Hand-over after the visit to a data-centre operator

They connect 40 and 100 Gbit/s parallel-optic transceivers to panels and need a ready-made MPO patch cable with twelve OM4 fibres. Technicians swap cables in running racks, by hand, without moving the neighbouring plugs.

**Agreed with the customer**
- 100,000 cables a year. Works cost is 25 euros at most, with tooling spread over two years.
- It must span a 9 m cable route.
- Mass is 100 g at most, as the cable hangs from the ports.
- Each plug with its strain relief is 65 mm long at most, because the rack doors are close.
- Fibre position 1 at one end arrives at position 12 at the other.
- Loss is 0.5 dB at most per mated plug.
- A plugged-in cable takes a straight pull of 50 N, with none of it on the glass. The release takes a tug of 40 N.
- Rooms and stores run from -20 to 70 °C, at up to 80% humidity.
- The cable is riser rated, with a halogen-free jacket.

**Fixed by the customer's ports (IEC 61754-7, with guide pins)**
- Nose 9.54 x 4.94 mm. Key 2.45 mm wide, 5.64 mm over nose and key.
- The port's two latch arms run in side grooves 2.9 mm high and hook behind ridges 9.54 mm across, onto a neck of 8.44 mm. The catch lies 8 mm behind the nose's tip.
- The surfaces that lock the arms are 10.9 mm apart. Whatever carries them stays within 12.4 x 7.7 mm, moves back 2 to 3 mm for release and returns unaided. It needs 2.9 to 6.9 N from the catch to its stop.
- The ferrule's end stands 8.8 to 9.2 mm ahead of the catch when free. Mating pushes it back 0.7 mm, against 7.8 to 11.8 N.

**Fixed by the ferrule standard (IEC 61754-5)**
- Face 6.4 x 2.5 mm, with two 0.7 mm guide holes 4.6 mm apart and twelve fibres at 0.25 mm pitch.

## Design

**What the plug has to carry**

1. **Load cases.** The cord pulls with 50 N. When mated, the ferrule's spring adds about 10 N, so the joint between the plug's rear and its shell sees 60 N. The fibres must take none of this and must still give way by 0.7 mm. A tug on the release must end on a solid stop, not on closed springs. Two plugs a cable make 200,000 a year of most pieces, so whatever is not bought is moulded, coiled, formed or cut from tube.

2. **Cord: 10 m, 3.0 mm across.** This leaves a metre over the 9 m route. The jacket has 3.9 mm² of section, so 10 m weigh 59 g at 1.5 g/cm³. Fibres and yarn add about 15 g and the plugs 6 g, in all 80 g. A 4.5 mm cord with the same 0.5 mm wall would come to about 115 g, over the limit.

**A ferrule that starts centred and then floats**

3. **Bought ferrule.** Its fibre holes are 0.127 mm and must lie true within micrometres. An ordinary moulding shop holds about 0.1 mm. We buy a low-loss ferrule without pins, because the ports have them.

4. **Shell in two pieces.** The ferrule's collar is 7 x 3 mm. It cannot pass the 6.64 mm throat that holds it in front, nor a 5 mm crimp post behind. So the housing goes on from the front after polishing, and a rear body closes it.

5. **Funnel seat.** At rest the collar sits centred in a funnel. Once the mate lifts it off, it has 0.12 mm a side, and the mate's pins line it up. The rear body's arm tips stop it after 1.3 mm, against the 0.7 mm needed.

6. **Round ferrule spring.** An oval spring would leave thicker walls above and below, but needs special coiling. The cost aim decides for a round one: 0.53 mm wire, 4.4 mm outside, nine active coils, 18.9 mm free.
   - Rate: 70,000 x 0.53⁴ / (8 x 3.87³ x 9) = 1.32 N/mm.
   - Mated, it is closed by 7.3 mm and gives 9.7 N.
   - Its 3.34 mm bore passes the jacket and the 3.1 mm ribbon.

7. **U-shaped spacer.** A closed ring threaded on beforehand would have to pass the 3.0 mm jacket, in a room only about 3.3 mm high. A U goes over the fibres from the side after polishing. It pegs into the guide holes, shuts in the soft ferrule boot and centres the spring.

**Locking the port's arms within 12.4 x 7.7 mm**

8. **Sleeve on two side springs.** One round coil about the 10.25 mm wide body would be higher than the 7.7 mm allowed. Two coils of 1.4 mm fit in side channels.
   - Rate of the pair: 2 x 70,000 x 0.23⁴ / (8 x 1.17³ x 20) = 1.53 N/mm.
   - They give 2.1 N at rest, 3.3 N where the mouth reaches the catch and 6.2 N at the stop.
   - The sleeve meets the housing's flange after 2.7 mm. The springs are then 6.0 mm long, against about 5.1 mm solid.

9. **Closed sleeve, one way up.** It snaps over two housing barbs that catch 0.25 mm a side. They are 4.8 mm wide above and 2.7 mm below, so it cannot click on upside down. Glass-filled PBT breaks at roughly 2 to 3% strain, too little for this ring. We take unfilled PA6 V0.

**Keeping the pull off the glass**

10. **Hooked rear body in PBT-GF30.** Gluing it in would add a second cure to 200,000 plugs. Two arms 9 mm long snap into housing windows instead.
    - The barbs engage 0.44 mm. An even 1.2 mm arm would strain 1.5 x 1.2 x 0.44 / 7.65² = 1.4%. Thinning it to 0.8 mm at the tip brings this to about 1.1%.
    - The catch faces lean back 15°, so a pull draws the barbs outward into the windows.
    - Each arm carries 30 N, about 0.7 mm off the centre of its 3.3 x 0.86 mm section. That is 11 MPa of tension and about 52 MPa of bending, against a strength of about 120 MPa at room temperature. The barb's sharp root, and PBT's lower strength at 70 °C, have still to be worked in.

11. **One crimp ring for yarn and jacket.** The aramid lies 0.045 mm thick on a 5.0 mm post with three grooves. The ring closes 0.05 mm a side further than that. With the post held to ±0.04 mm and the ring's bore to ±0.02 mm, the squeeze stays between 0.02 and 0.08 mm. The ring's tail presses the jacket's wall from 0.5 to 0.38 mm against a steel tube with a 1.6 mm bore, in which the fibres slide.

12. **Boot in TPE, 29 mm long.** The plug then measures 54.8 mm. A 40 mm boot would make it 65.8 mm and miss the limit. Nine shallow grooves above and below let it bend, and three beads lock it to the ring.

**Making 200,000 plugs a year**

- **Housing, PBT-GF30, moulded:** two end cores meet at the throat, so the room behind it widens rearward by 0.5° a side. Side slides form grooves, channels and windows.
- **Sleeve, PA6 V0, moulded:** the halves meet inside at the notches' ends, so the bore opens both ways.
- **Spacer and rear body, PBT-GF30, moulded:** both leave room beside the gate's scar.
- **Ferrule boot and boot, TPE, moulded:** one on a blade, the other on a tapered pin that stretches the beads as it draws out.
- **Springs, stainless steel 304:** coiled with closed ends.
- **Crimp ring, brass C260:** cold formed from wire, which wastes less metal than turning, then crimped in place.
- **Support tube, stainless steel 304:** cut from capillary and tumbled, so that no burr scrapes a fibre.
- **Bought:** cord with fibres and yarn, ferrules, epoxy and label.

**Order of assembly**

1. Lay two springs in each housing and snap the sleeve on.
2. Thread boot, crimp ring, rear body and ferrule spring onto the cord.
3. Strip the jacket, push in the support tube and glue the fibres into a ribbon. Reverse their order at the second end.
4. Add the ferrule boot, strip the fibre ends, fit the ferrule, dose epoxy and cure.
5. Polish, clean and inspect the face.
6. Put the spacer on from the side, bring up spring and rear body, and snap the housing on.
7. Spread the yarn, crimp, and push the boot home.
8. Test loss and polarity, then label.

**Check against the brief**

| Target | Verdict |
|---|---|
| 9 m route | Met: 10 m cord |
| 100 g | Met: about 80 g |
| Plug 65 mm long | Met: 54.8 mm |
| Port's nose, key, grooves and catch | Met: drawn to the given sizes |
| Arms locked 10.9 mm apart | Met at rest when dry: 10.9 mm; about 11.0 mm at 80% humidity; missed under the 50 N pull, at about 11.2 mm; to be tested with a stiffer mouth |
| Within 12.4 x 7.7 mm | Met at rest when dry: 12.3 x 7.6 mm; at 80% humidity PA6 swells by about 1%, to just over 12.4 mm; missed under the 50 N pull, at about 12.6 mm across the mouth; to be tested with a stiffer mouth |
| Swapped by hand, neighbours in place | To be tested; the sleeve needs no tool |
| Release travel 2 to 3 mm, returning unaided | Met: 2.7 mm, with 2.1 N left at rest |
| Release force 2.9 to 6.9 N | Met at nominal size: 3.3 to 6.2 N; 10% of scatter just fits, and 0.2 mm of free length makes 9%, so the springs' maker has to guarantee their loads |
| Ferrule's end 8.8 to 9.2 mm ahead | Met: 9.0 mm |
| Mated force 7.8 to 11.8 N | Met: 9.7 N |
| Ferrule standard | Met by the bought part |
| Position 1 to 12 | Met by the fibre order; tested on each cable |
| Riser rating, halogen-free | Met by the bought cord |
| 0.5 dB | To be tested |
| 50 N pull | To be tested, see below; the yarn stretches by about 0.07%, so the cord's maker has to confirm 7 mm of fibre slack |
| 40 N tug | To be tested; it ends on the flange |
| -20 to 70 °C, 80% humidity | To be tested |
| 25 euros | Not costed; to be worked out before release, with tooling spread over 200,000 cables; served by the round spring, the snapped joint and the cold-formed ring |

**A miss to mend**

Under a 50 N pull the port's arms press the sleeve's mouth outward, by an estimated 0.17 mm a side, which makes it about 12.6 mm wide. Damp PA6 is softer and gives more. The walls have hardly any room to thicken, so before release the sleeve needs a stiffer material that damp barely softens or swells, and lower barbs that it can snap over without cracking. Even damp, it must stay within 12.4 mm under that pull. The model has neither change yet: it still has the PA6 sleeve and the higher barbs.

**Weak spots**
- Snapping the sleeve on strains the sharp corner at a lug's root to an estimated 4%; it needs a radius as well as the lower barbs.
- The housing is only 0.38 mm thick under the spring channels, which is hard to fill; a filling analysis is needed before the mould is cut.
- The crimp's hold rests on an assumed friction and on tight diameters; pull tests at their limits, after heat ageing, must prove it.
- Nothing seals against water; the brief asks only for humid air.

design.py (build123d, millimetres) builds the pieces and their assembly, and ends with product, the parts list, where each made piece names the folder of its shop programs.

FILE: design.py
"""MPO patch cord: 10 m of twelve-fibre OM4 cord with a female plug at each end."""
from functools import cache
from math import atan2, cos, hypot, pi, radians, sin, tan

from build123d import *

# In a plug, X runs back from the housing's tip, Y across, and Z toward the key.
DRAFT = 0.5  # on cores
PLAY, SNUG = 0.1, 0.05  # a side: between mouldings that slide, and between those that locate each other
CORNER_R = 0.25  # in inside corners
GATE_ROOM = 0.4  # beside a gate's scar

# MT ferrule, IEC 61754-5
FERRULE_W, FERRULE_H, FERRULE_L, FACE_X = 6.4, 2.5, 8, -1
GUIDE_D, GUIDE_PITCH = 0.7, 4.6
COLLAR_W, COLLAR_H, COLLAR_L = 7, 3, 2
FIBRES, FIBRE_PITCH, GLASS_D = 12, 0.25, 0.125
FIBRE_HOLE_D, FIBRE_HOLE_L = 0.127, 1.4
WINDOW_W, WINDOW_L, THROAT_H = 3.2, 2.6, 0.6
POCKET_W, POCKET_H, POCKET_X = 3.6, 1.6, 4
MATED, FERRULE_TRAVEL = 0.7, 1.3  # how far the mate pushes it in, and how far it can go
FLOAT = 0.12  # a side, once its collar has lifted off the seat
FERRULE_END = FACE_X + FERRULE_L
SHOULDER_X = FERRULE_END - COLLAR_L
WINDOW_X = FACE_X + FIBRE_HOLE_L

# Ribbon, ferrule boot and spacer
RIBBON_W, RIBBON_H = 3.1, 0.3  # with its glue
FERRULE_BOOT_H, FERRULE_BOOT_L, FERRULE_BOOT_LEAD = 1.65, 4, 0.2
SLIT_W, SLIT_H = 3.15, 0.45
SPACER_W, SPACER_END, EAR_L = 6.4, 11, 2  # its gate's scar clears the housing
PEG_D, PEG_L, PEG_LEAD = 0.66, 1, 0.15
SLOT_W, SLOT_FLOOR = 3.4, 0.9
RIBBON_END = POCKET_X + FERRULE_BOOT_L

# Housing: MPO plug, IEC 61754-7, in the middle of its limits
NOSE_W, NOSE_H, NOSE_R, NOSE_L, NOSE_LEAD = 9.54, 4.94, 0.9, 10.4, 0.45
KEY_W, KEY_H, KEY_X = 2.45, 0.7, 0.9
GROOVE_H, NECK_W = 2.9, 8.44
RIDGE_L, CATCH_X = 0.7, 8  # under the sleeve
BODY_W, BODY_H = 10.25, 5.7  # at its front end
FLANGE_W, FLANGE_H, FLANGE_X, FLANGE_EDGE, HOUSING_L = 10.8, 7.3, 22.4, 0.3, 24.8
SPRING_BORE, SPRING_BORE_X = 4.55, 10.8
STOP_WS, STOP_H, STOP_RAMP, STOP_LAND = {1: 4.8, -1: 2.7}, 0.35, 2, 0.5  # barbs that keep the sleeve on, above and below
CHANNEL_H, CHANNEL_END = 1.55, 19.7
KEY_TOP, STOP_TOP = NOSE_H / 2 + KEY_H, BODY_H / 2 + STOP_H

# Sleeve: MPO plug, IEC 61754-7, 0.1 under its limit of 12.4 x 7.7
SLEEVE_W, SLEEVE_H, SLEEVE_X, SLEEVE_L = 12.3, 7.6, 7.2, 12.5
SIDE_R, SLEEVE_EDGE, BAND_L, RIM_L = 10, 0.1, 3.6, 1  # the rim keeps within that limit too
WAIST_D, WAIST_H = 12.4, 7.3
RIBS, RIB_D, RIB_R, RIB_PITCH = 3, 12.8, 1.5, 2
DOT_D, DOT_DEPTH, DOT_X = 1.2, 0.15, 1.8
MOUTH_W, MOUTH_LEAD, MOUTH_LEAD_L = 10.9, 0.3, 0.6
BORE_LEAD, LUG_END, PIP_D, PIP_L, PIP_TAPER = 0.15, 11, 0.85, 1, 8
SLEEVE_END = SLEEVE_X + SLEEVE_L
SLEEVE_TRAVEL = FLANGE_X - SLEEVE_END

# Springs: wire, outside, active coils, free length
FERRULE_SPRING = (0.53, 4.4, 9, 18.9)
SLEEVE_SPRING = (0.23, 1.4, 20, 10.05)  # a pair gives 2.1 N at rest, 3.3 N at the catch and 6.2 N pulled back
SLEEVE_SPRING_Y = 4.9

# Rear body
PLATE_D, PLATE_H, PLATE_L = 9.2, 5.2, 1.5
ARM_H, ARM_TIP_T, ARM_ROOT_T, ARM_ROOT_R = 3.3, 0.8, 1.2, 0.3
BARB_Y, BARB_L, BARB_LAND, HOOK = 4.15, 1.5, 0.3, 15  # the catch leans back by HOOK degrees, so that a pull draws the barbs into their windows
CLICK = 0.3  # how far it can be pushed past its place, for the barbs to spring out
POST_D, POST_BORE, POST_L, POST_EDGE = 5, 3.3, 5.5, 0.3  # the bore passes over jacket and ribbon
SWAGES, SWAGE_PITCH, SWAGE_DEPTH, SWAGE_L, SWAGE_FLANK = 3, 1.5, 0.15, 0.4, 0.3
ARM_X = SPACER_END + EAR_L + FERRULE_TRAVEL
SEAT_X, POST_END = HOUSING_L - PLATE_L, HOUSING_L + POST_L

# Crimp ring as crimped, and the tube inside the jacket
YARN_D = 0.95  # all the aramid as one round strand: 0.7 mm2, wherever it is spread
CRIMP_BITE = 0.05  # a side: the ring is closed so far past the yarn's thickness
POST_TOL, RING_TOL = 0.04, 0.02  # plus or minus, on the post's diameters and on the ring's bore over them
RING_T, RING_GAP, RING_STEP_L, RING_TAIL_L = 0.45, 0.4, 2, 3.5
NECKED_D, NECK_RUN = 2.8, 1  # between the ring's tail and the tube, the jacket's wall is squeezed by a quarter
TUBE_D, TUBE_WALL = 1.8, 0.1
RING_BORE = hypot(POST_D, YARN_D) - 2 * CRIMP_BITE
RING_D = RING_BORE + 2 * RING_T
RING_X, JACKET_X = HOUSING_L + RING_GAP, POST_END + RING_STEP_L
RING_END = JACKET_X + RING_TAIL_L
TUBE_END = RING_END + NECK_RUN

# Boot
BOOT_D, BOOT_WAIST_D, BOOT_TIP_D, BOOT_BARREL_L, BOOT_L = 7, 6.6, 4.3, 15, 29
GROOVES, GROOVE_PITCH, GROOVE_L, GROOVE_DEPTH, GROOVE_ARC = 9, 1.3, 0.6, 0.3, 130
BOOT_WALL, BOOT_GRIP_L, BOOT_STRETCH = 1.1, 4, 1.08
BOOT_END = HOUSING_L + BOOT_L

# Cord
CORD_D = 3
LABEL_AT, LABEL_L, LABEL_T, LABEL_GLUE = 4715, 27, 0.15, 0.03  # its place is measured along the cord
CORD_BORE, BUNDLE_W, BUNDLE_H = 2, 1, 0.75

POSES = {"right": ((128, -8.5, 5.7), (156, 0, 124)), "left": ((-132.5, 2, 4.3), (-10, -3, 55))}

COIL_START, COIL_STEP, LEFT_LEAD = 90, 60, (-84, 66, 6)
COIL = [
    (105, 8.5), (100.5, 5.5), (97, 4.5), (98.5, 2.5), (97, 1.5), (101, 2.5),
    (100.5, 5), (99.5, 2.5), (96, 1.5), (92.5, 1.5), (90, 2.5), (95, 6),
    (97, 2), (96, 2), (92.5, 1.5), (89.5, 3), (88.5, 5.5), (88.5, 4.5),
    (90.5, 4), (89.5, 3.5), (87, 3.5), (85, 4.5), (85, 4.5), (84.5, 4.5),
    (84, 2), (83.5, 2.5), (83.5, 5), (83.5, 7.5), (82.5, 8), (82, 6.5),
    (83, 5.5), (84.5, 5.5), (86, 7), (87, 7.5), (86, 7.5), (87, 7.5),
    (87, 5), (87.5, 7), (89.5, 8), (92.5, 9), (90.5, 9.5), (91.5, 6.5),
    (94.5, 4), (95, 5), (93.5, 5), (94.5, 5.5), (93.5, 1.5), (99.5, 8.5),
    (100, 13), (99.5, 9.5), (95.5, 8), (98, 6.5), (95, 4.5), (96.5, 10),
    (97.5, 9.5), (95, 8.5), (92.5, 9.5), (96, 10), (93, 11.5), (91, 12),
    (91.5, 10), (92, 7.5), (90, 4.5), (90.5, 6), (93, 7.5), (95.5, 13),
    (95.5, 14), (86.5, 12.5), (79, 12.5), (82, 12.5), (85, 14), (83.5, 12),
    (80, 9), (80, 7.5), (83, 8.5), (86.5, 12.5), (89.5, 15), (87.5, 12.5),
    (85, 9.5), (84.5, 9), (87, 10), (90, 11), (85.5, 10.5), (81, 9.5),
    (78, 6), (78, 5), (80, 5), (81, 4.5), (81, 4.5), (78, 6),
    (80.5, 2.5), (80, 1.5), (81, 1.5), (79.5, 1.5), (80, 1.5), (85.5, 1.5),
    (87.5, 1.5), (87, 1.5), (84.5, 1.5), (83, 1.5), (83.5, 1.5), (89.5, 1.5),
    (92.5, 1.5), (92.5, 1.5), (89.5, 1.5), (86.5, 1.5), (87, 1.5), (94.5, 1.5),
    (102, 2),
]


def across(x):
    """The section of a plug at x."""
    return Plane.YZ.offset(x)


def barrel(w, h, side_r=None):
    """Two round sides w apart, between two flats h apart."""
    side_r = side_r or w / 2
    with BuildSketch() as section:
        Rectangle(w, h)
        for y in {side_r - w / 2, w / 2 - side_r}:
            with Locations((y, 0)):
                Circle(side_r, mode=Mode.INTERSECT)
    return section.sketch


def turned(corners):
    """A solid of revolution about X, from its (x, diameter) corners."""
    with BuildPart() as solid:
        with BuildSketch():
            Polygon(*[(x, d / 2) for x, d in corners], align=None)
        revolve(axis=Axis.X)
    return solid.part


def swaged(d):
    """(x, diameter) corners of the grooves round the crimp post, sunk from diameter d: yarn, ring and boot all lock into them."""
    floor, half = d - 2 * SWAGE_DEPTH, SWAGE_L / 2
    middles = [HOUSING_L + POST_L / 2 + (k - (SWAGES - 1) / 2) * SWAGE_PITCH for k in range(SWAGES)]
    return [corner for x in middles for corner in ((x - half - SWAGE_FLANK, d), (x - half, floor), (x + half, floor), (x + half + SWAGE_FLANK, d))]


def post_corners():
    return [*swaged(POST_D), (POST_END - POST_EDGE, POST_D), (POST_END, POST_D - 2 * POST_EDGE)]


def make_ferrule():
    with BuildPart() as ferrule:
        with BuildSketch(across(FACE_X)):
            Rectangle(FERRULE_W, FERRULE_H)
        extrude(amount=FERRULE_L)
        with BuildSketch(across(SHOULDER_X)):
            Rectangle(COLLAR_W, COLLAR_H)
        extrude(amount=COLLAR_L)
        with BuildSketch(across(FACE_X)):  # for the mate's guide pins
            with GridLocations(GUIDE_PITCH, 0, 2, 1):
                Circle(GUIDE_D / 2)
        extrude(amount=FERRULE_L, mode=Mode.SUBTRACT)
        with BuildSketch(across(FACE_X)):
            with GridLocations(FIBRE_PITCH, 0, FIBRES, 1):
                Circle(FIBRE_HOLE_D / 2)
        extrude(amount=FIBRE_HOLE_L, mode=Mode.SUBTRACT)
        with BuildSketch(Plane.XY.offset(-THROAT_H / 2)):  # glue window
            with Locations((WINDOW_X + WINDOW_L / 2, 0)):
                RectangleRounded(WINDOW_L, WINDOW_W, PLAY)
        extrude(amount=FERRULE_H, mode=Mode.SUBTRACT)
        with BuildSketch(across(WINDOW_X)):
            Rectangle(WINDOW_W, THROAT_H)
        extrude(amount=FERRULE_L, mode=Mode.SUBTRACT)
        with BuildSketch(across(POCKET_X)):
            RectangleRounded(POCKET_W, POCKET_H, CORNER_R)
        extrude(amount=FERRULE_L, mode=Mode.SUBTRACT)
    return ferrule.part


def make_ferrule_boot():
    """Centres the ribbon in the ferrule and dams the epoxy."""
    with BuildPart() as boot:
        with BuildSketch(across(POCKET_X)):
            RectangleRounded(POCKET_W, FERRULE_BOOT_H, CORNER_R)
            Rectangle(SLIT_W, SLIT_H, mode=Mode.SUBTRACT)
        extrude(amount=FERRULE_BOOT_L)
        with BuildSketch(Plane.XZ):  # tapered nose
            Polygon((POCKET_X, FERRULE_BOOT_H / 2 - FERRULE_BOOT_LEAD), (POCKET_X + 3 * FERRULE_BOOT_LEAD, FERRULE_BOOT_H / 2),
                    (POCKET_X, FERRULE_BOOT_H / 2), align=None)
            mirror(about=Plane.XZ)
        extrude(amount=POCKET_W, both=True, mode=Mode.SUBTRACT)
        with BuildSketch(Plane.XZ):  # funnel for the ribbon
            Polygon((RIBBON_END, -SLIT_H / 2 - FERRULE_BOOT_LEAD), (RIBBON_END, SLIT_H / 2 + FERRULE_BOOT_LEAD),
                    (RIBBON_END - 3 * FERRULE_BOOT_LEAD, SLIT_H / 2), (RIBBON_END - 3 * FERRULE_BOOT_LEAD, -SLIT_H / 2), align=None)
        extrude(amount=SLIT_W / 2, both=True, mode=Mode.SUBTRACT)
    return boot.part


def make_spacer():
    """The pinless keeper of a female plug: a U that goes over the fibres from the side, pegs into the guide holes and centres the spring."""
    with BuildPart() as spacer:
        with BuildSketch(across(FERRULE_END)):
            RectangleRounded(SPACER_W, COLLAR_H, CORNER_R)
            with Locations((0, SLOT_FLOOR)):
                RectangleRounded(SLOT_W, COLLAR_H, CORNER_R, mode=Mode.SUBTRACT)
        extrude(amount=SPACER_END + EAR_L - FERRULE_END)
        with BuildSketch(across(POCKET_X)):  # shuts the ferrule boot in
            with Locations((0, -FERRULE_BOOT_H / 2 - SNUG)):
                RectangleRounded(POCKET_W + 2 * SNUG, COLLAR_H, CORNER_R, align=(Align.CENTER, Align.MIN))
        extrude(amount=FERRULE_BOOT_L + 2 * PLAY, mode=Mode.SUBTRACT)
        with BuildSketch(across(SPACER_END)):
            Circle(FERRULE_SPRING[1] / 2 + SNUG)
        extrude(amount=EAR_L, mode=Mode.SUBTRACT)
        with BuildSketch(across(FERRULE_END)):
            with GridLocations(GUIDE_PITCH, 0, 2, 1):
                Circle(PEG_D / 2)
        extrude(amount=-PEG_L)
        chamfer(spacer.edges().group_by(Axis.X)[0], PEG_LEAD)
    return spacer.part


def wall_y(x):
    """Half the width of the housing's room at x."""
    return COLLAR_W / 2 + FLOAT + (x - SHOULDER_X - FLOAT) * tan(radians(DRAFT))


def hook(y):
    """The point at y on the face where a barb of the rear body catches in the housing."""
    return ARM_X + BARB_L - (BARB_Y - y) * tan(radians(HOOK)), y


def housing_room():
    """The inside of the housing behind its throat. Its corners are square."""
    with BuildPart() as room:
        with BuildSketch(across(SHOULDER_X - FLOAT)):  # a funnel leads the ferrule in, and seats and centres its collar
            Rectangle(FERRULE_W + 2 * FLOAT, FERRULE_H + 2 * FLOAT)
        with BuildSketch(across(SHOULDER_X)):
            Rectangle(COLLAR_W, COLLAR_H)
        with BuildSketch(across(SHOULDER_X + FLOAT)) as mouth:
            Rectangle(COLLAR_W + 2 * FLOAT, COLLAR_H + 2 * FLOAT)
        loft(ruled=True)
        extrude(mouth.sketch, amount=HOUSING_L - SHOULDER_X - FLOAT, taper=-DRAFT)
        with BuildSketch(across(SPRING_BORE_X)):
            Circle(SPRING_BORE / 2)
        extrude(amount=HOUSING_L - SPRING_BORE_X, taper=-DRAFT)
        with BuildSketch(across(HOUSING_L)):
            add(barrel(PLATE_D + 2 * SNUG, PLATE_H + 2 * SNUG))
        extrude(amount=-PLATE_L - CLICK)
    return room.part


def make_housing():
    neck, ridge, top = NECK_W / 2, NOSE_W / 2, NOSE_H / 2
    flank = ridge - neck
    crest = CATCH_X - flank / 2
    with BuildPart() as housing:
        with BuildSketch(across(0)):
            RectangleRounded(NOSE_W, NOSE_H, NOSE_R)
        extrude(amount=NOSE_L)
        chamfer(housing.faces().sort_by(Axis.X)[0].edges(), NOSE_LEAD)
        with BuildSketch(across(NOSE_L)):
            add(barrel(BODY_W, BODY_H))
        extrude(amount=FLANGE_X - NOSE_L, taper=-DRAFT)  # it widens as the sleeve's bore does
        with BuildSketch(across(FLANGE_X)):
            add(barrel(FLANGE_W, FLANGE_H))
        extrude(amount=HOUSING_L - FLANGE_X)
        chamfer(housing.faces().sort_by(Axis.X)[-1].edges(), FLANGE_EDGE)
        flats = housing.faces().filter_by(Plane.XY).sort_by(Axis.Z)
        chamfer([flat.edges().sort_by(Axis.X)[0] for flat in (flats[0], flats[-1])], SLEEVE_EDGE)
        with BuildSketch(Plane.XZ):  # key
            Polygon((KEY_X, top), (NOSE_L, top), (NOSE_L, KEY_TOP), (KEY_X + KEY_H, KEY_TOP), align=None)
        extrude(amount=KEY_W / 2, both=True)
        for up, width in STOP_WS.items():  # barbs for the sleeve
            with BuildSketch(Plane.XZ):
                Polygon((NOSE_L - STOP_LAND - STOP_RAMP, up * top), (NOSE_L, up * top), (NOSE_L, up * STOP_TOP), (NOSE_L - STOP_LAND, up * STOP_TOP), align=None)
            extrude(amount=width / 2, both=True)
        with BuildSketch():  # groove, catch ridge and recess for the port's latch arms
            Polygon((0, neck), (crest - RIDGE_L - 2 * flank, neck), (crest - RIDGE_L, ridge), (crest, ridge),
                    (crest + flank, neck), (NOSE_L, neck), (NOSE_L, BODY_W), (0, BODY_W), align=None)
            mirror(about=Plane.XZ)
        extrude(amount=GROOVE_H / 2, both=True, mode=Mode.SUBTRACT)
        with BuildSketch(across(NOSE_L)):  # channels for the sleeve's springs
            with GridLocations(2 * SLEEVE_SPRING_Y + CHANNEL_H, 0, 2, 1):
                SlotOverall(2 * CHANNEL_H, CHANNEL_H)
        extrude(amount=CHANNEL_END - NOSE_L, mode=Mode.SUBTRACT)
        with BuildSketch():  # windows for the rear body's barbs, behind the travel of the sleeve's lugs
            Polygon((ARM_X - CLICK, COLLAR_W / 2), hook(COLLAR_W / 2), hook(BODY_W / 2), (ARM_X - CLICK, BODY_W / 2), align=None)
            mirror(about=Plane.XZ)
        extrude(amount=ARM_H / 2 + SNUG, both=True, mode=Mode.SUBTRACT)
        with BuildSketch(across(SHOULDER_X - FLOAT)):  # throat
            Rectangle(FERRULE_W + 2 * FLOAT, FERRULE_H + 2 * FLOAT)
        extrude(amount=FLOAT - SHOULDER_X, taper=-DRAFT, mode=Mode.SUBTRACT)
        add(housing_room(), mode=Mode.SUBTRACT)
    return housing.part

def make_sleeve():
    """Its flats spring over the housing's barbs. These differ in width, so that it clicks on one way up only."""
    waist_x, rim_x, lug_y = SLEEVE_X + BAND_L, SLEEVE_END - RIM_L, NOSE_W / 2 + SNUG
    with BuildPart() as sleeve:
        with BuildSketch(across(SLEEVE_X)):
            add(barrel(SLEEVE_W, SLEEVE_H, SIDE_R))
        extrude(amount=SLEEVE_L)
        chamfer([edge for end in sleeve.faces().filter_by(Plane.YZ) for edge in end.edges()], SLEEVE_EDGE)
        with BuildSketch():  # the waist is turned off the four corners, and leaves finger ribs and a rim
            Polygon((waist_x + CORNER_R, WAIST_D / 2), (rim_x, WAIST_D / 2), (rim_x, SIDE_R), (waist_x, SIDE_R), (waist_x, RIB_D / 2), align=None)
            with Locations(((waist_x + rim_x) / 2, RIB_D / 2 - RIB_R)), GridLocations(RIB_PITCH, 0, RIBS, 1):
                Circle(RIB_R, mode=Mode.SUBTRACT)
        revolve(axis=Axis.X, mode=Mode.SUBTRACT)
        with BuildSketch(Plane.XZ):  # and sunk into the flats
            Polygon((waist_x + CORNER_R, WAIST_H / 2), (rim_x, WAIST_H / 2), (rim_x, SLEEVE_H / 2), (waist_x, SLEEVE_H / 2), align=None)
            mirror(about=Plane.XZ)
        extrude(amount=SLEEVE_W, both=True, mode=Mode.SUBTRACT)
        for end in (SLEEVE_X, SLEEVE_END):  # the bore opens toward both ends
            with BuildSketch(across(NOSE_L)):
                add(barrel(BODY_W + 2 * PLAY, BODY_H + 2 * PLAY))
            extrude(amount=end - NOSE_L, taper=-DRAFT, mode=Mode.SUBTRACT)
        chamfer(sleeve.faces().sort_by(Axis.X)[-1].inner_wires()[0].edges(), BORE_LEAD)
        with BuildSketch():  # the mouth covers the port's latch arms, and its lead-in presses them home
            Polygon((SLEEVE_X, 0), (NOSE_L, 0), (NOSE_L, MOUTH_W / 2), (SLEEVE_X + MOUTH_LEAD_L, MOUTH_W / 2), (SLEEVE_X, MOUTH_W / 2 + MOUTH_LEAD), align=None)
            mirror(about=Plane.XZ)
        extrude(amount=GROOVE_H / 2 + PLAY, both=True, mode=Mode.SUBTRACT)
        with BuildSketch(across(SLEEVE_X)):  # the notches end on the housing's barbs
            for up, width in STOP_WS.items():
                with Locations((0, up * (STOP_TOP + PLAY) / 2)):
                    RectangleRounded(width + 2 * PLAY, STOP_TOP + PLAY, PLAY)
        extrude(amount=NOSE_L - SLEEVE_X, mode=Mode.SUBTRACT)
        with BuildSketch(across(NOSE_L)):  # way through for the key
            RectangleRounded(KEY_W + 2 * CORNER_R, KEY_TOP + SNUG, CORNER_R, align=(Align.CENTER, Align.MIN))
        extrude(amount=SLEEVE_END - NOSE_L, mode=Mode.SUBTRACT)
        with BuildSketch(across(LUG_END)):  # grooves over the springs
            with GridLocations(2 * SLEEVE_SPRING_Y, 0, 2, 1):
                Circle(CHANNEL_H / 2)
        extrude(amount=SLEEVE_END - LUG_END, mode=Mode.SUBTRACT)
        with BuildSketch(across(LUG_END)):  # lugs that the springs push
            Rectangle(MOUTH_W, CHANNEL_H - 2 * PLAY)
        extrude(amount=NOSE_L - LUG_END)
        with BuildSketch(across(LUG_END)):  # a pip in each spring keeps its end square on the lug
            with GridLocations(2 * SLEEVE_SPRING_Y, 0, 2, 1):
                Circle(PIP_D / 2)
        extrude(amount=PIP_L, taper=PIP_TAPER)
        with BuildSketch(across(NOSE_L)):  # lugs and pips pass over the catch ridges
            Rectangle(2 * lug_y, CHANNEL_H)
        extrude(amount=LUG_END + PIP_L - NOSE_L, mode=Mode.SUBTRACT)
        with Locations(Plane.XZ.offset(SLEEVE_W / 2)):  # dimple, beside position 12
            with Locations((SLEEVE_X + DOT_X, 0)):
                Cylinder(DOT_D / 2, 2 * DOT_DEPTH, mode=Mode.SUBTRACT)
    return sleeve.part


def make_rear_body():
    """Backs the ferrule's spring, and carries the cord's pull from the post to the housing."""
    tip, catch, root = (wall_y(x) - SNUG for x in (ARM_X, ARM_X + BARB_L, SEAT_X))
    with BuildPart() as body:
        with BuildSketch(across(SEAT_X)):  # the plate's round corners centre it in the housing; its sides are flat, for the gate
            add(barrel(PLATE_D, PLATE_H))
            Rectangle(PLATE_D - 2 * GATE_ROOM, PLATE_H, mode=Mode.INTERSECT)
        extrude(amount=PLATE_L)
        with BuildSketch():  # two hooked arms, which lie along the housing's walls
            Polygon((ARM_X, tip - ARM_TIP_T), (SEAT_X, root - ARM_ROOT_T), (SEAT_X, root), hook(catch), hook(BARB_Y),
                    (ARM_X + BARB_L - BARB_LAND, BARB_Y), (ARM_X, tip), align=None)
            mirror(about=Plane.XZ)
        extrude(amount=ARM_H / 2, both=True)
        roots = body.edges().filter_by(Axis.Z).filter_by_position(Axis.X, SEAT_X, SEAT_X)
        fillet(roots.filter_by_position(Axis.Y, PLAY - root, root - PLAY), ARM_ROOT_R)
        add(turned([(HOUSING_L, 0), (HOUSING_L, POST_D), *post_corners(), (POST_END, 0)]))
        with BuildSketch(across(SEAT_X)):
            Circle(POST_BORE / 2)
        extrude(amount=POST_END - SEAT_X, taper=-DRAFT, mode=Mode.SUBTRACT)
    return body.part


def ring_corners(bores, out=0):
    """(x, diameter) along the crimp ring's bore, or along the face that lies so far outside it."""
    wide, narrow = (bore + 2 * out for bore in bores)
    mitre = out * tan(atan2((wide - narrow) / 2, RING_STEP_L - RING_GAP) / 2)
    return [(RING_X, wide), (POST_END + RING_GAP + mitre, wide), (JACKET_X + mitre, narrow), (RING_END, narrow)]


def make_crimp_ring():
    """Clamps the yarn into the post's grooves, and the jacket onto its support tube."""
    inside, outside = (ring_corners((RING_BORE, NECKED_D), out) for out in (0, RING_T))
    return turned(sorted(inside + swaged(RING_BORE)) + sorted(outside + swaged(RING_D), reverse=True))


def make_support_tube():
    """Lies in the jacket's mouth and bears the crimp, so that the fibres stay free."""
    with BuildPart() as tube:
        with BuildSketch(across(JACKET_X)):
            Circle(TUBE_D / 2)
            Circle(TUBE_D / 2 - TUBE_WALL, mode=Mode.SUBTRACT)
        extrude(amount=TUBE_END - JACKET_X)
    return tube.part


def make_boot():
    waist_x, seat, grip = HOUSING_L + BOOT_BARREL_L, RING_D / BOOT_STRETCH, CORD_D / BOOT_STRETCH
    taper = (BOOT_WAIST_D - BOOT_TIP_D) / 2 / (BOOT_END - waist_x)
    with BuildPart() as boot:
        add(turned([(HOUSING_L, BOOT_D), (HOUSING_L, seat), *swaged(seat), (POST_END + RING_GAP, seat), (waist_x, BOOT_WAIST_D - 2 * BOOT_WALL),
                    (BOOT_END - BOOT_GRIP_L, grip), (BOOT_END, grip), (BOOT_END, BOOT_TIP_D), (waist_x, BOOT_WAIST_D)]))
        for plane in [Plane.XY.rotated((up - GROOVE_ARC / 2, 0, 0)) for up in (90, 270)]:  # grooves above and below leave a spine at each side
            with BuildSketch(plane):
                with Locations([(waist_x + k * GROOVE_PITCH, BOOT_WAIST_D / 2 - taper * k * GROOVE_PITCH) for k in range(1, GROOVES + 1)]):
                    Rectangle(GROOVE_L, 2 * GROOVE_DEPTH)
            revolve(axis=Axis.X, revolution_arc=GROOVE_ARC, mode=Mode.SUBTRACT)
    return boot.part


def make_spring(sizes, length):
    wire, outside = sizes[:2]
    with BuildPart() as spring:
        with BuildSketch():
            Circle(outside / 2)
            Circle(outside / 2 - wire, mode=Mode.SUBTRACT)
        extrude(amount=length)
    return spring.part


def make_cord_end():
    """The length of the cord's jacket that lies in a plug."""
    bore = hypot(TUBE_D, YARN_D)
    return turned([(JACKET_X, bore), (JACKET_X, NECKED_D), (RING_END, NECKED_D), (TUBE_END, CORD_D), (BOOT_END, CORD_D),
                   (BOOT_END, CORD_BORE), (TUBE_END + NECK_RUN, CORD_BORE), (TUBE_END, bore)])


def make_fibres():
    """The cord's fibres at one end: bare glass, a ribbon, then loose fibres that gather in an S of R 90 and slide in the jacket."""
    # Polarity is type B. Seen on the face with the key up, position 1 is on the left, at +Y:
    # the blue fibre lies at position 1 in the right plug, and at position 12 in the left
    ribbon_x, bundle_x, row_w, steps = WINDOW_X + WINDOW_L / 2, JACKET_X - FERRULE_TRAVEL, FIBRES * FIBRE_PITCH, 6
    with BuildPart() as fibres:
        for k in range(steps + 1):
            gathered = (1 - cos(pi * k / steps)) / 2
            with BuildSketch(across(RIBBON_END + (bundle_x - RIBBON_END) * k / steps)) as bundle:
                Rectangle(row_w + (BUNDLE_W - row_w) * gathered, FIBRE_PITCH + (BUNDLE_H - FIBRE_PITCH) * gathered)
        loft()
        extrude(bundle.sketch, amount=BOOT_END - JACKET_X)
        with BuildSketch(across(ribbon_x)):
            Rectangle(RIBBON_W, RIBBON_H)
        extrude(amount=RIBBON_END - ribbon_x)
        with BuildSketch(across(FACE_X)):
            with GridLocations(FIBRE_PITCH, 0, FIBRES, 1):
                Circle(GLASS_D / 2)
        extrude(amount=ribbon_x - FACE_X)
    return fibres.part


def make_epoxy():
    """Fills the glue window round the fibres."""
    # It also wicks along each fibre in its hole
    with BuildPart() as epoxy:
        with BuildSketch(Plane.XY.offset(-THROAT_H / 2)):
            with Locations((WINDOW_X + WINDOW_L / 2, 0)):
                RectangleRounded(WINDOW_L, WINDOW_W, PLAY)
        extrude(amount=(FERRULE_H + THROAT_H) / 2 - PLAY)
        add(make_fibres(), mode=Mode.SUBTRACT)
    return epoxy.part


def make_yarn():
    """The cord's aramid at one end, from the support tube out over the post, with one section all along."""
    inside = [(RING_X, POST_D), *post_corners(), (JACKET_X, TUBE_D), (TUBE_END, TUBE_D)]
    return turned(inside + [(x, hypot(d, YARN_D)) for x, d in reversed(inside)])


def place(side):
    tip, (roll, pitch, heading) = POSES[side]
    return Pos(tip) * Rot(Z=heading) * Rot(Y=pitch) * Rot(X=roll)


def at(side, x, y=0, z=0):
    """A point of a plug, in the product."""
    return (place(side) * Pos(x, y, z)).position


def rearward(side):
    return at(side, 1) - at(side, 0)


@cache
def coil_path():
    """The cord's centre line from boot to boot."""
    angles = [radians(COIL_START + k * COIL_STEP) for k in range(len(COIL))]
    turns = [(r * cos(a), r * sin(a), z) for (r, z), a in zip(COIL, angles)]
    return Spline(at("right", BOOT_END), *turns, LEFT_LEAD, at("left", BOOT_END),
                  tangents=(rearward("right"), -rearward("left")), tangent_scalars=(1, 1)).edge()


def make_label():
    """One wrap of film on its adhesive."""
    coil = coil_path()
    path = coil.trim(LABEL_AT / coil.length, (LABEL_AT + LABEL_L) / coil.length)
    with BuildPart() as label:
        with BuildSketch(Plane(path @ 0, z_dir=path % 0)):
            Circle(CORD_D / 2 + LABEL_T)
            Circle(CORD_D / 2 + LABEL_GLUE, mode=Mode.SUBTRACT)
        sweep(path=path)
    return label.part


if __name__ == "__main__":
    plugs, lengthwise = [place(side) for side in POSES], Rot(Y=90)
    spring_ys = (-SLEEVE_SPRING_Y, SLEEVE_SPRING_Y)
    housing, sleeve, ferrule, boot = make_housing(), make_sleeve(), make_ferrule(), make_boot()
    ferrule_boot, spacer, rear_body, crimp_ring = make_ferrule_boot(), make_spacer(), make_rear_body(), make_crimp_ring()
    cord_end, support_tube, fibres, yarn, epoxy = make_cord_end(), make_support_tube(), make_fibres(), make_yarn(), make_epoxy()
    ferrule_spring = make_spring(FERRULE_SPRING, SEAT_X - SPACER_END)
    sleeve_spring = make_spring(SLEEVE_SPRING, CHANNEL_END - LUG_END)
    assembly = Compound(children=[
        *[p * housing for p in plugs],  # Housing
        *[p * sleeve for p in plugs],  # Sleeve
        *[p * Pos(LUG_END, y) * lengthwise * sleeve_spring for p in plugs for y in spring_ys],  # Sleeve spring
        *[p * ferrule for p in plugs],  # Ferrule
        *[p * ferrule_boot for p in plugs],  # Ferrule boot
        *[p * fibres for p in plugs],  # Fibre ribbon
        *[p * epoxy for p in plugs],  # Epoxy
        *[p * spacer for p in plugs],  # Spacer
        *[p * Pos(SPACER_END, 0) * lengthwise * ferrule_spring for p in plugs],  # Ferrule spring
        *[p * rear_body for p in plugs],  # Rear body
        *[p * support_tube for p in plugs],  # Support tube
        *[p * yarn for p in plugs],  # Yarn
        *[p * crimp_ring for p in plugs],  # Crimp ring
        *[p * boot for p in plugs],  # Boot
        *[p * cord_end for p in plugs],  # Cord end
        make_label(),  # Label-1
    ])

    ends = list(enumerate(POSES, 1))
    jacket = "#7d1a26 plastic"
    stations = [k / (2 * len(COIL)) for k in range(2 * len(COIL) + 1)]

    def from_front(copy, side, travel):
        return {"put": [copy], "from": -rearward(side), "travel": travel}

    def from_rear(copy, side, travel):
        return {"put": [copy], "from": rearward(side), "travel": travel}

    def crimp_seats(d, tol):
        """The lands and groove floors that squeeze the yarn, each held within tol."""
        corners = [(RING_X, d), *swaged(d), (POST_END - POST_EDGE, d)]
        return {"features": [{"at": [(start + end) / 2, 0, 0], "d": seat, "size": [-tol, tol]} for (start, seat), (end, _) in zip(corners[::2], corners[1::2])]}

    def terminate(n, side):
        """The steps that put one plug on the cord."""
        # Boot, ring, rear body and spring are threaded on first and wait on the jacket; they are listed where they slide home
        # The fibres are already in the cord: they are listed where they are ribbonised, and polished once the epoxy has cured
        springs = [{"put": [f"Sleeve spring-{2 * n - 1 + k}"], "from": (at(side, 0, y) - at(side, 0)).normalized(), "travel": 8}
                   for k, y in enumerate(spring_ys)]
        inner = {"Support tube": 10, "Fibre ribbon": 64, "Ferrule boot": 20, "Ferrule": 20}
        return [
            {"group": f"{side} shell", "steps": [{"put": [f"Housing-{n}"]}, *springs, from_front(f"Sleeve-{n}", side, 24)]},
            *[from_front(f"{piece}-{n}", side, travel) for piece, travel in inner.items()],
            {"put": [f"Epoxy-{n}"], "in_place": "poured"},
            {"put": [f"Spacer-{n}"], "path": [rearward(side) * (PEG_L + PLAY), at(side, 0, z=-8) - at(side, 0)]},
            *[from_rear(f"{piece}-{n}", side, 48) for piece in ("Ferrule spring", "Rear body")],
            from_front(f"@{side} shell", side, 40),
            {"put": [f"Yarn-{n}"], "in_place": "opened"},
            *[from_rear(f"{piece}-{n}", side, 32) for piece in ("Crimp ring", "Boot")],
        ]

    product = {
        "name": "MPO OM4 fibre patch cord",
        "yearly": 100000,
        "pieces": {
            # Both cord ends, their fibres and yarn, and the coil under "cables" are one bought cable, 10 m long
            "Cord end": {"bought": "end of the 10 m optical cable, 3.0 mm, 12 fibres OM4 50/125, aramid, LSZH riser",
                         "finish": jacket, "material": "LSZH"},
            "Label": {"bought": "adhesive wrap-round cable label, 27 mm", "finish": "#c9b9b6 plastic", "material": "PET"},
            "Fibre ribbon": {"bought": "the cord's 12 optical fibres, stripped and ribbonised", "finish": "#58b8c8 plastic", "material": "glass"},
            "Yarn": {"bought": "the cord's aramid yarn, spread", "finish": "yellow fabric", "material": "fabric"},  # loose aramid strands
            "Epoxy": {"bought": "heat-cured optical epoxy resin, one dose", "finish": "#b5721e plastic", "material": "epoxy"},
            "Ferrule": {"bought": "MT ferrule, 12 fibres, multimode low-loss, IEC 61754-5", "finish": "#63564e plastic", "material": "PPS"},
            "Housing": {"folder": "housing", "material": "PBT-GF30", "finish": "#26201c plastic"},
            "Sleeve": {"folder": "sleeve", "material": "PA6 V0", "finish": "#c0405a plastic"},
            "Sleeve spring": {"folder": "sleeve_spring", "material": "stainless steel 304", "finish": "stainless steel"},
            "Ferrule boot": {"folder": "ferrule_boot", "material": "TPE", "finish": "black rubber"},
            "Spacer": {"folder": "spacer", "material": "PBT-GF30", "finish": "#d8d2c4 plastic"},
            "Ferrule spring": {"folder": "ferrule_spring", "material": "stainless steel 304", "finish": "stainless steel"},
            "Rear body": {"folder": "rear_body", "material": "PBT-GF30", "finish": "#26201c plastic"},
            "Support tube": {"folder": "support_tube", "material": "stainless steel 304", "finish": "stainless steel"},
            "Crimp ring": {"folder": "crimp_ring", "material": "brass C260", "finish": "brass", "set": True},
            "Boot": {"folder": "boot", "material": "TPE", "finish": "#221e1b rubber"},
        },
        "bodies": {
            "cord": [f"Cord end-{n}" for n, side in ends],  # the cord bends, so the two plugs are not one rigid body
            **{f"{side} sleeve": [f"Sleeve-{n}"] for n, side in ends},
            **{f"{side} ferrule": [f"{piece}-{n}" for piece in ("Ferrule", "Ferrule boot", "Fibre ribbon", "Epoxy", "Spacer")] for n, side in ends},
        },
        # The label sticks to the coil by its own adhesive, and only the spring keeps the spacer on the ferrule
        "joins": [join for n, side in ends for join in (
            [f"Crimp ring-{n}", f"Cord end-{n}", "crimp"],
            [f"Crimp ring-{n}", f"Yarn-{n}", "crimp"],
            [f"Yarn-{n}", f"Rear body-{n}", "crimp"],
            [f"Yarn-{n}", f"Support tube-{n}", "crimp"],
            [f"Boot-{n}", f"Crimp ring-{n}", "press"],
            [f"Housing-{n}", f"Rear body-{n}", "snap"],
            [f"Sleeve-{n}", f"Housing-{n}", "snap"],
            [f"Ferrule boot-{n}", f"Ferrule-{n}", "press"],
            [f"Epoxy-{n}", f"Ferrule-{n}", "glue"],
            [f"Epoxy-{n}", f"Fibre ribbon-{n}", "glue"])],
        # The ferrule also floats 0.12 to each side, so that the mate's pins can line it up
        "joints": [{"name": f"{side} {name}", "type": "slide", "on": "cord", "moves": f"{side} {body}",
                    "at": at(side, 0), "axis": rearward(side), "range": [0, travel]}
                   for side in POSES for name, body, travel in (("release", "sleeve", SLEEVE_TRAVEL), ("contact", "ferrule", FERRULE_TRAVEL))],
        "stops": [stop for n, side in ends for stop in (
            {"joint": f"{side} release", "at": 0, "between": [f"Sleeve-{n}", f"Housing-{n}"]},
            {"joint": f"{side} release", "at": SLEEVE_TRAVEL, "between": [f"Sleeve-{n}", f"Housing-{n}"]},
            {"joint": f"{side} contact", "at": 0, "between": [f"Ferrule-{n}", f"Housing-{n}"]},
            {"joint": f"{side} contact", "at": FERRULE_TRAVEL, "between": [f"Spacer-{n}", f"Rear body-{n}"]})],
        "springs": [{"copy": f"Ferrule spring-{n}", "from": [f"{side} ferrule", at(side, SPACER_END)], "to": ["cord", at(side, SEAT_X)]}
                    for n, side in ends]
        + [{"copy": f"Sleeve spring-{2 * n - 1 + k}", "from": [f"{side} sleeve", at(side, LUG_END, y)], "to": ["cord", at(side, CHANNEL_END, y)]}
           for n, side in ends for k, y in enumerate(spring_ys)],
        "cables": [{"d": CORD_D, "finish": jacket, "through": [["cord", coil_path() @ t, coil_path() % t] for t in stations]}],
        "order": [{"put": ["Cord end-1", "Cord end-2"]}, *[step for n, side in ends for step in terminate(n, side)],
                  {"put": ["Label-1"], "in_place": "wound"}],
        "show": [{"move": {f"{side} release": release for side in POSES} | {f"{side} contact": contact for side in POSES}, "seconds": seconds}
                 for release, contact, seconds in ((SLEEVE_TRAVEL, 0, 1.2), (SLEEVE_TRAVEL, MATED, 0.6), (0, MATED, 0.4), (0, MATED, 1),
                                                   (SLEEVE_TRAVEL, MATED, 1.2), (SLEEVE_TRAVEL, 0, 0.6), (0, 0, 1))],
        # Unplugged, the cord lies loose and nothing holds it; in use it hangs between two ports, each latched on a housing
        "stands": False,
        "mounted": [f"Housing-{n}" for n, side in ends],
        "tolerances": {"Rear body": crimp_seats(POST_D, POST_TOL), "Crimp ring": crimp_seats(RING_BORE, RING_TOL)},
        "spec": {
            # The MPO face is the housing's nose and the sleeve together
            "mates": [[f"{piece}-{n}", face] for n, side in ends for piece, face in (("Sleeve", "MPO plug"), ("Ferrule", "MT ferrule"))],
            "swap": {"pull": rearward("right"), "grip": "Sleeve-1", "release": "right release", "tools": False},
            "loads": [{"on": "Rear body-1", "newtons": 50, "at": at("right", HOUSING_L + POST_L / 2), "way": rearward("right")},
                      {"joint": "right release", "newtons": 40}],
            "watts": 0,
            "grams": 80,  # 74 of them are the coiled cord
            "celsius": [-20, 70],
        },
    }
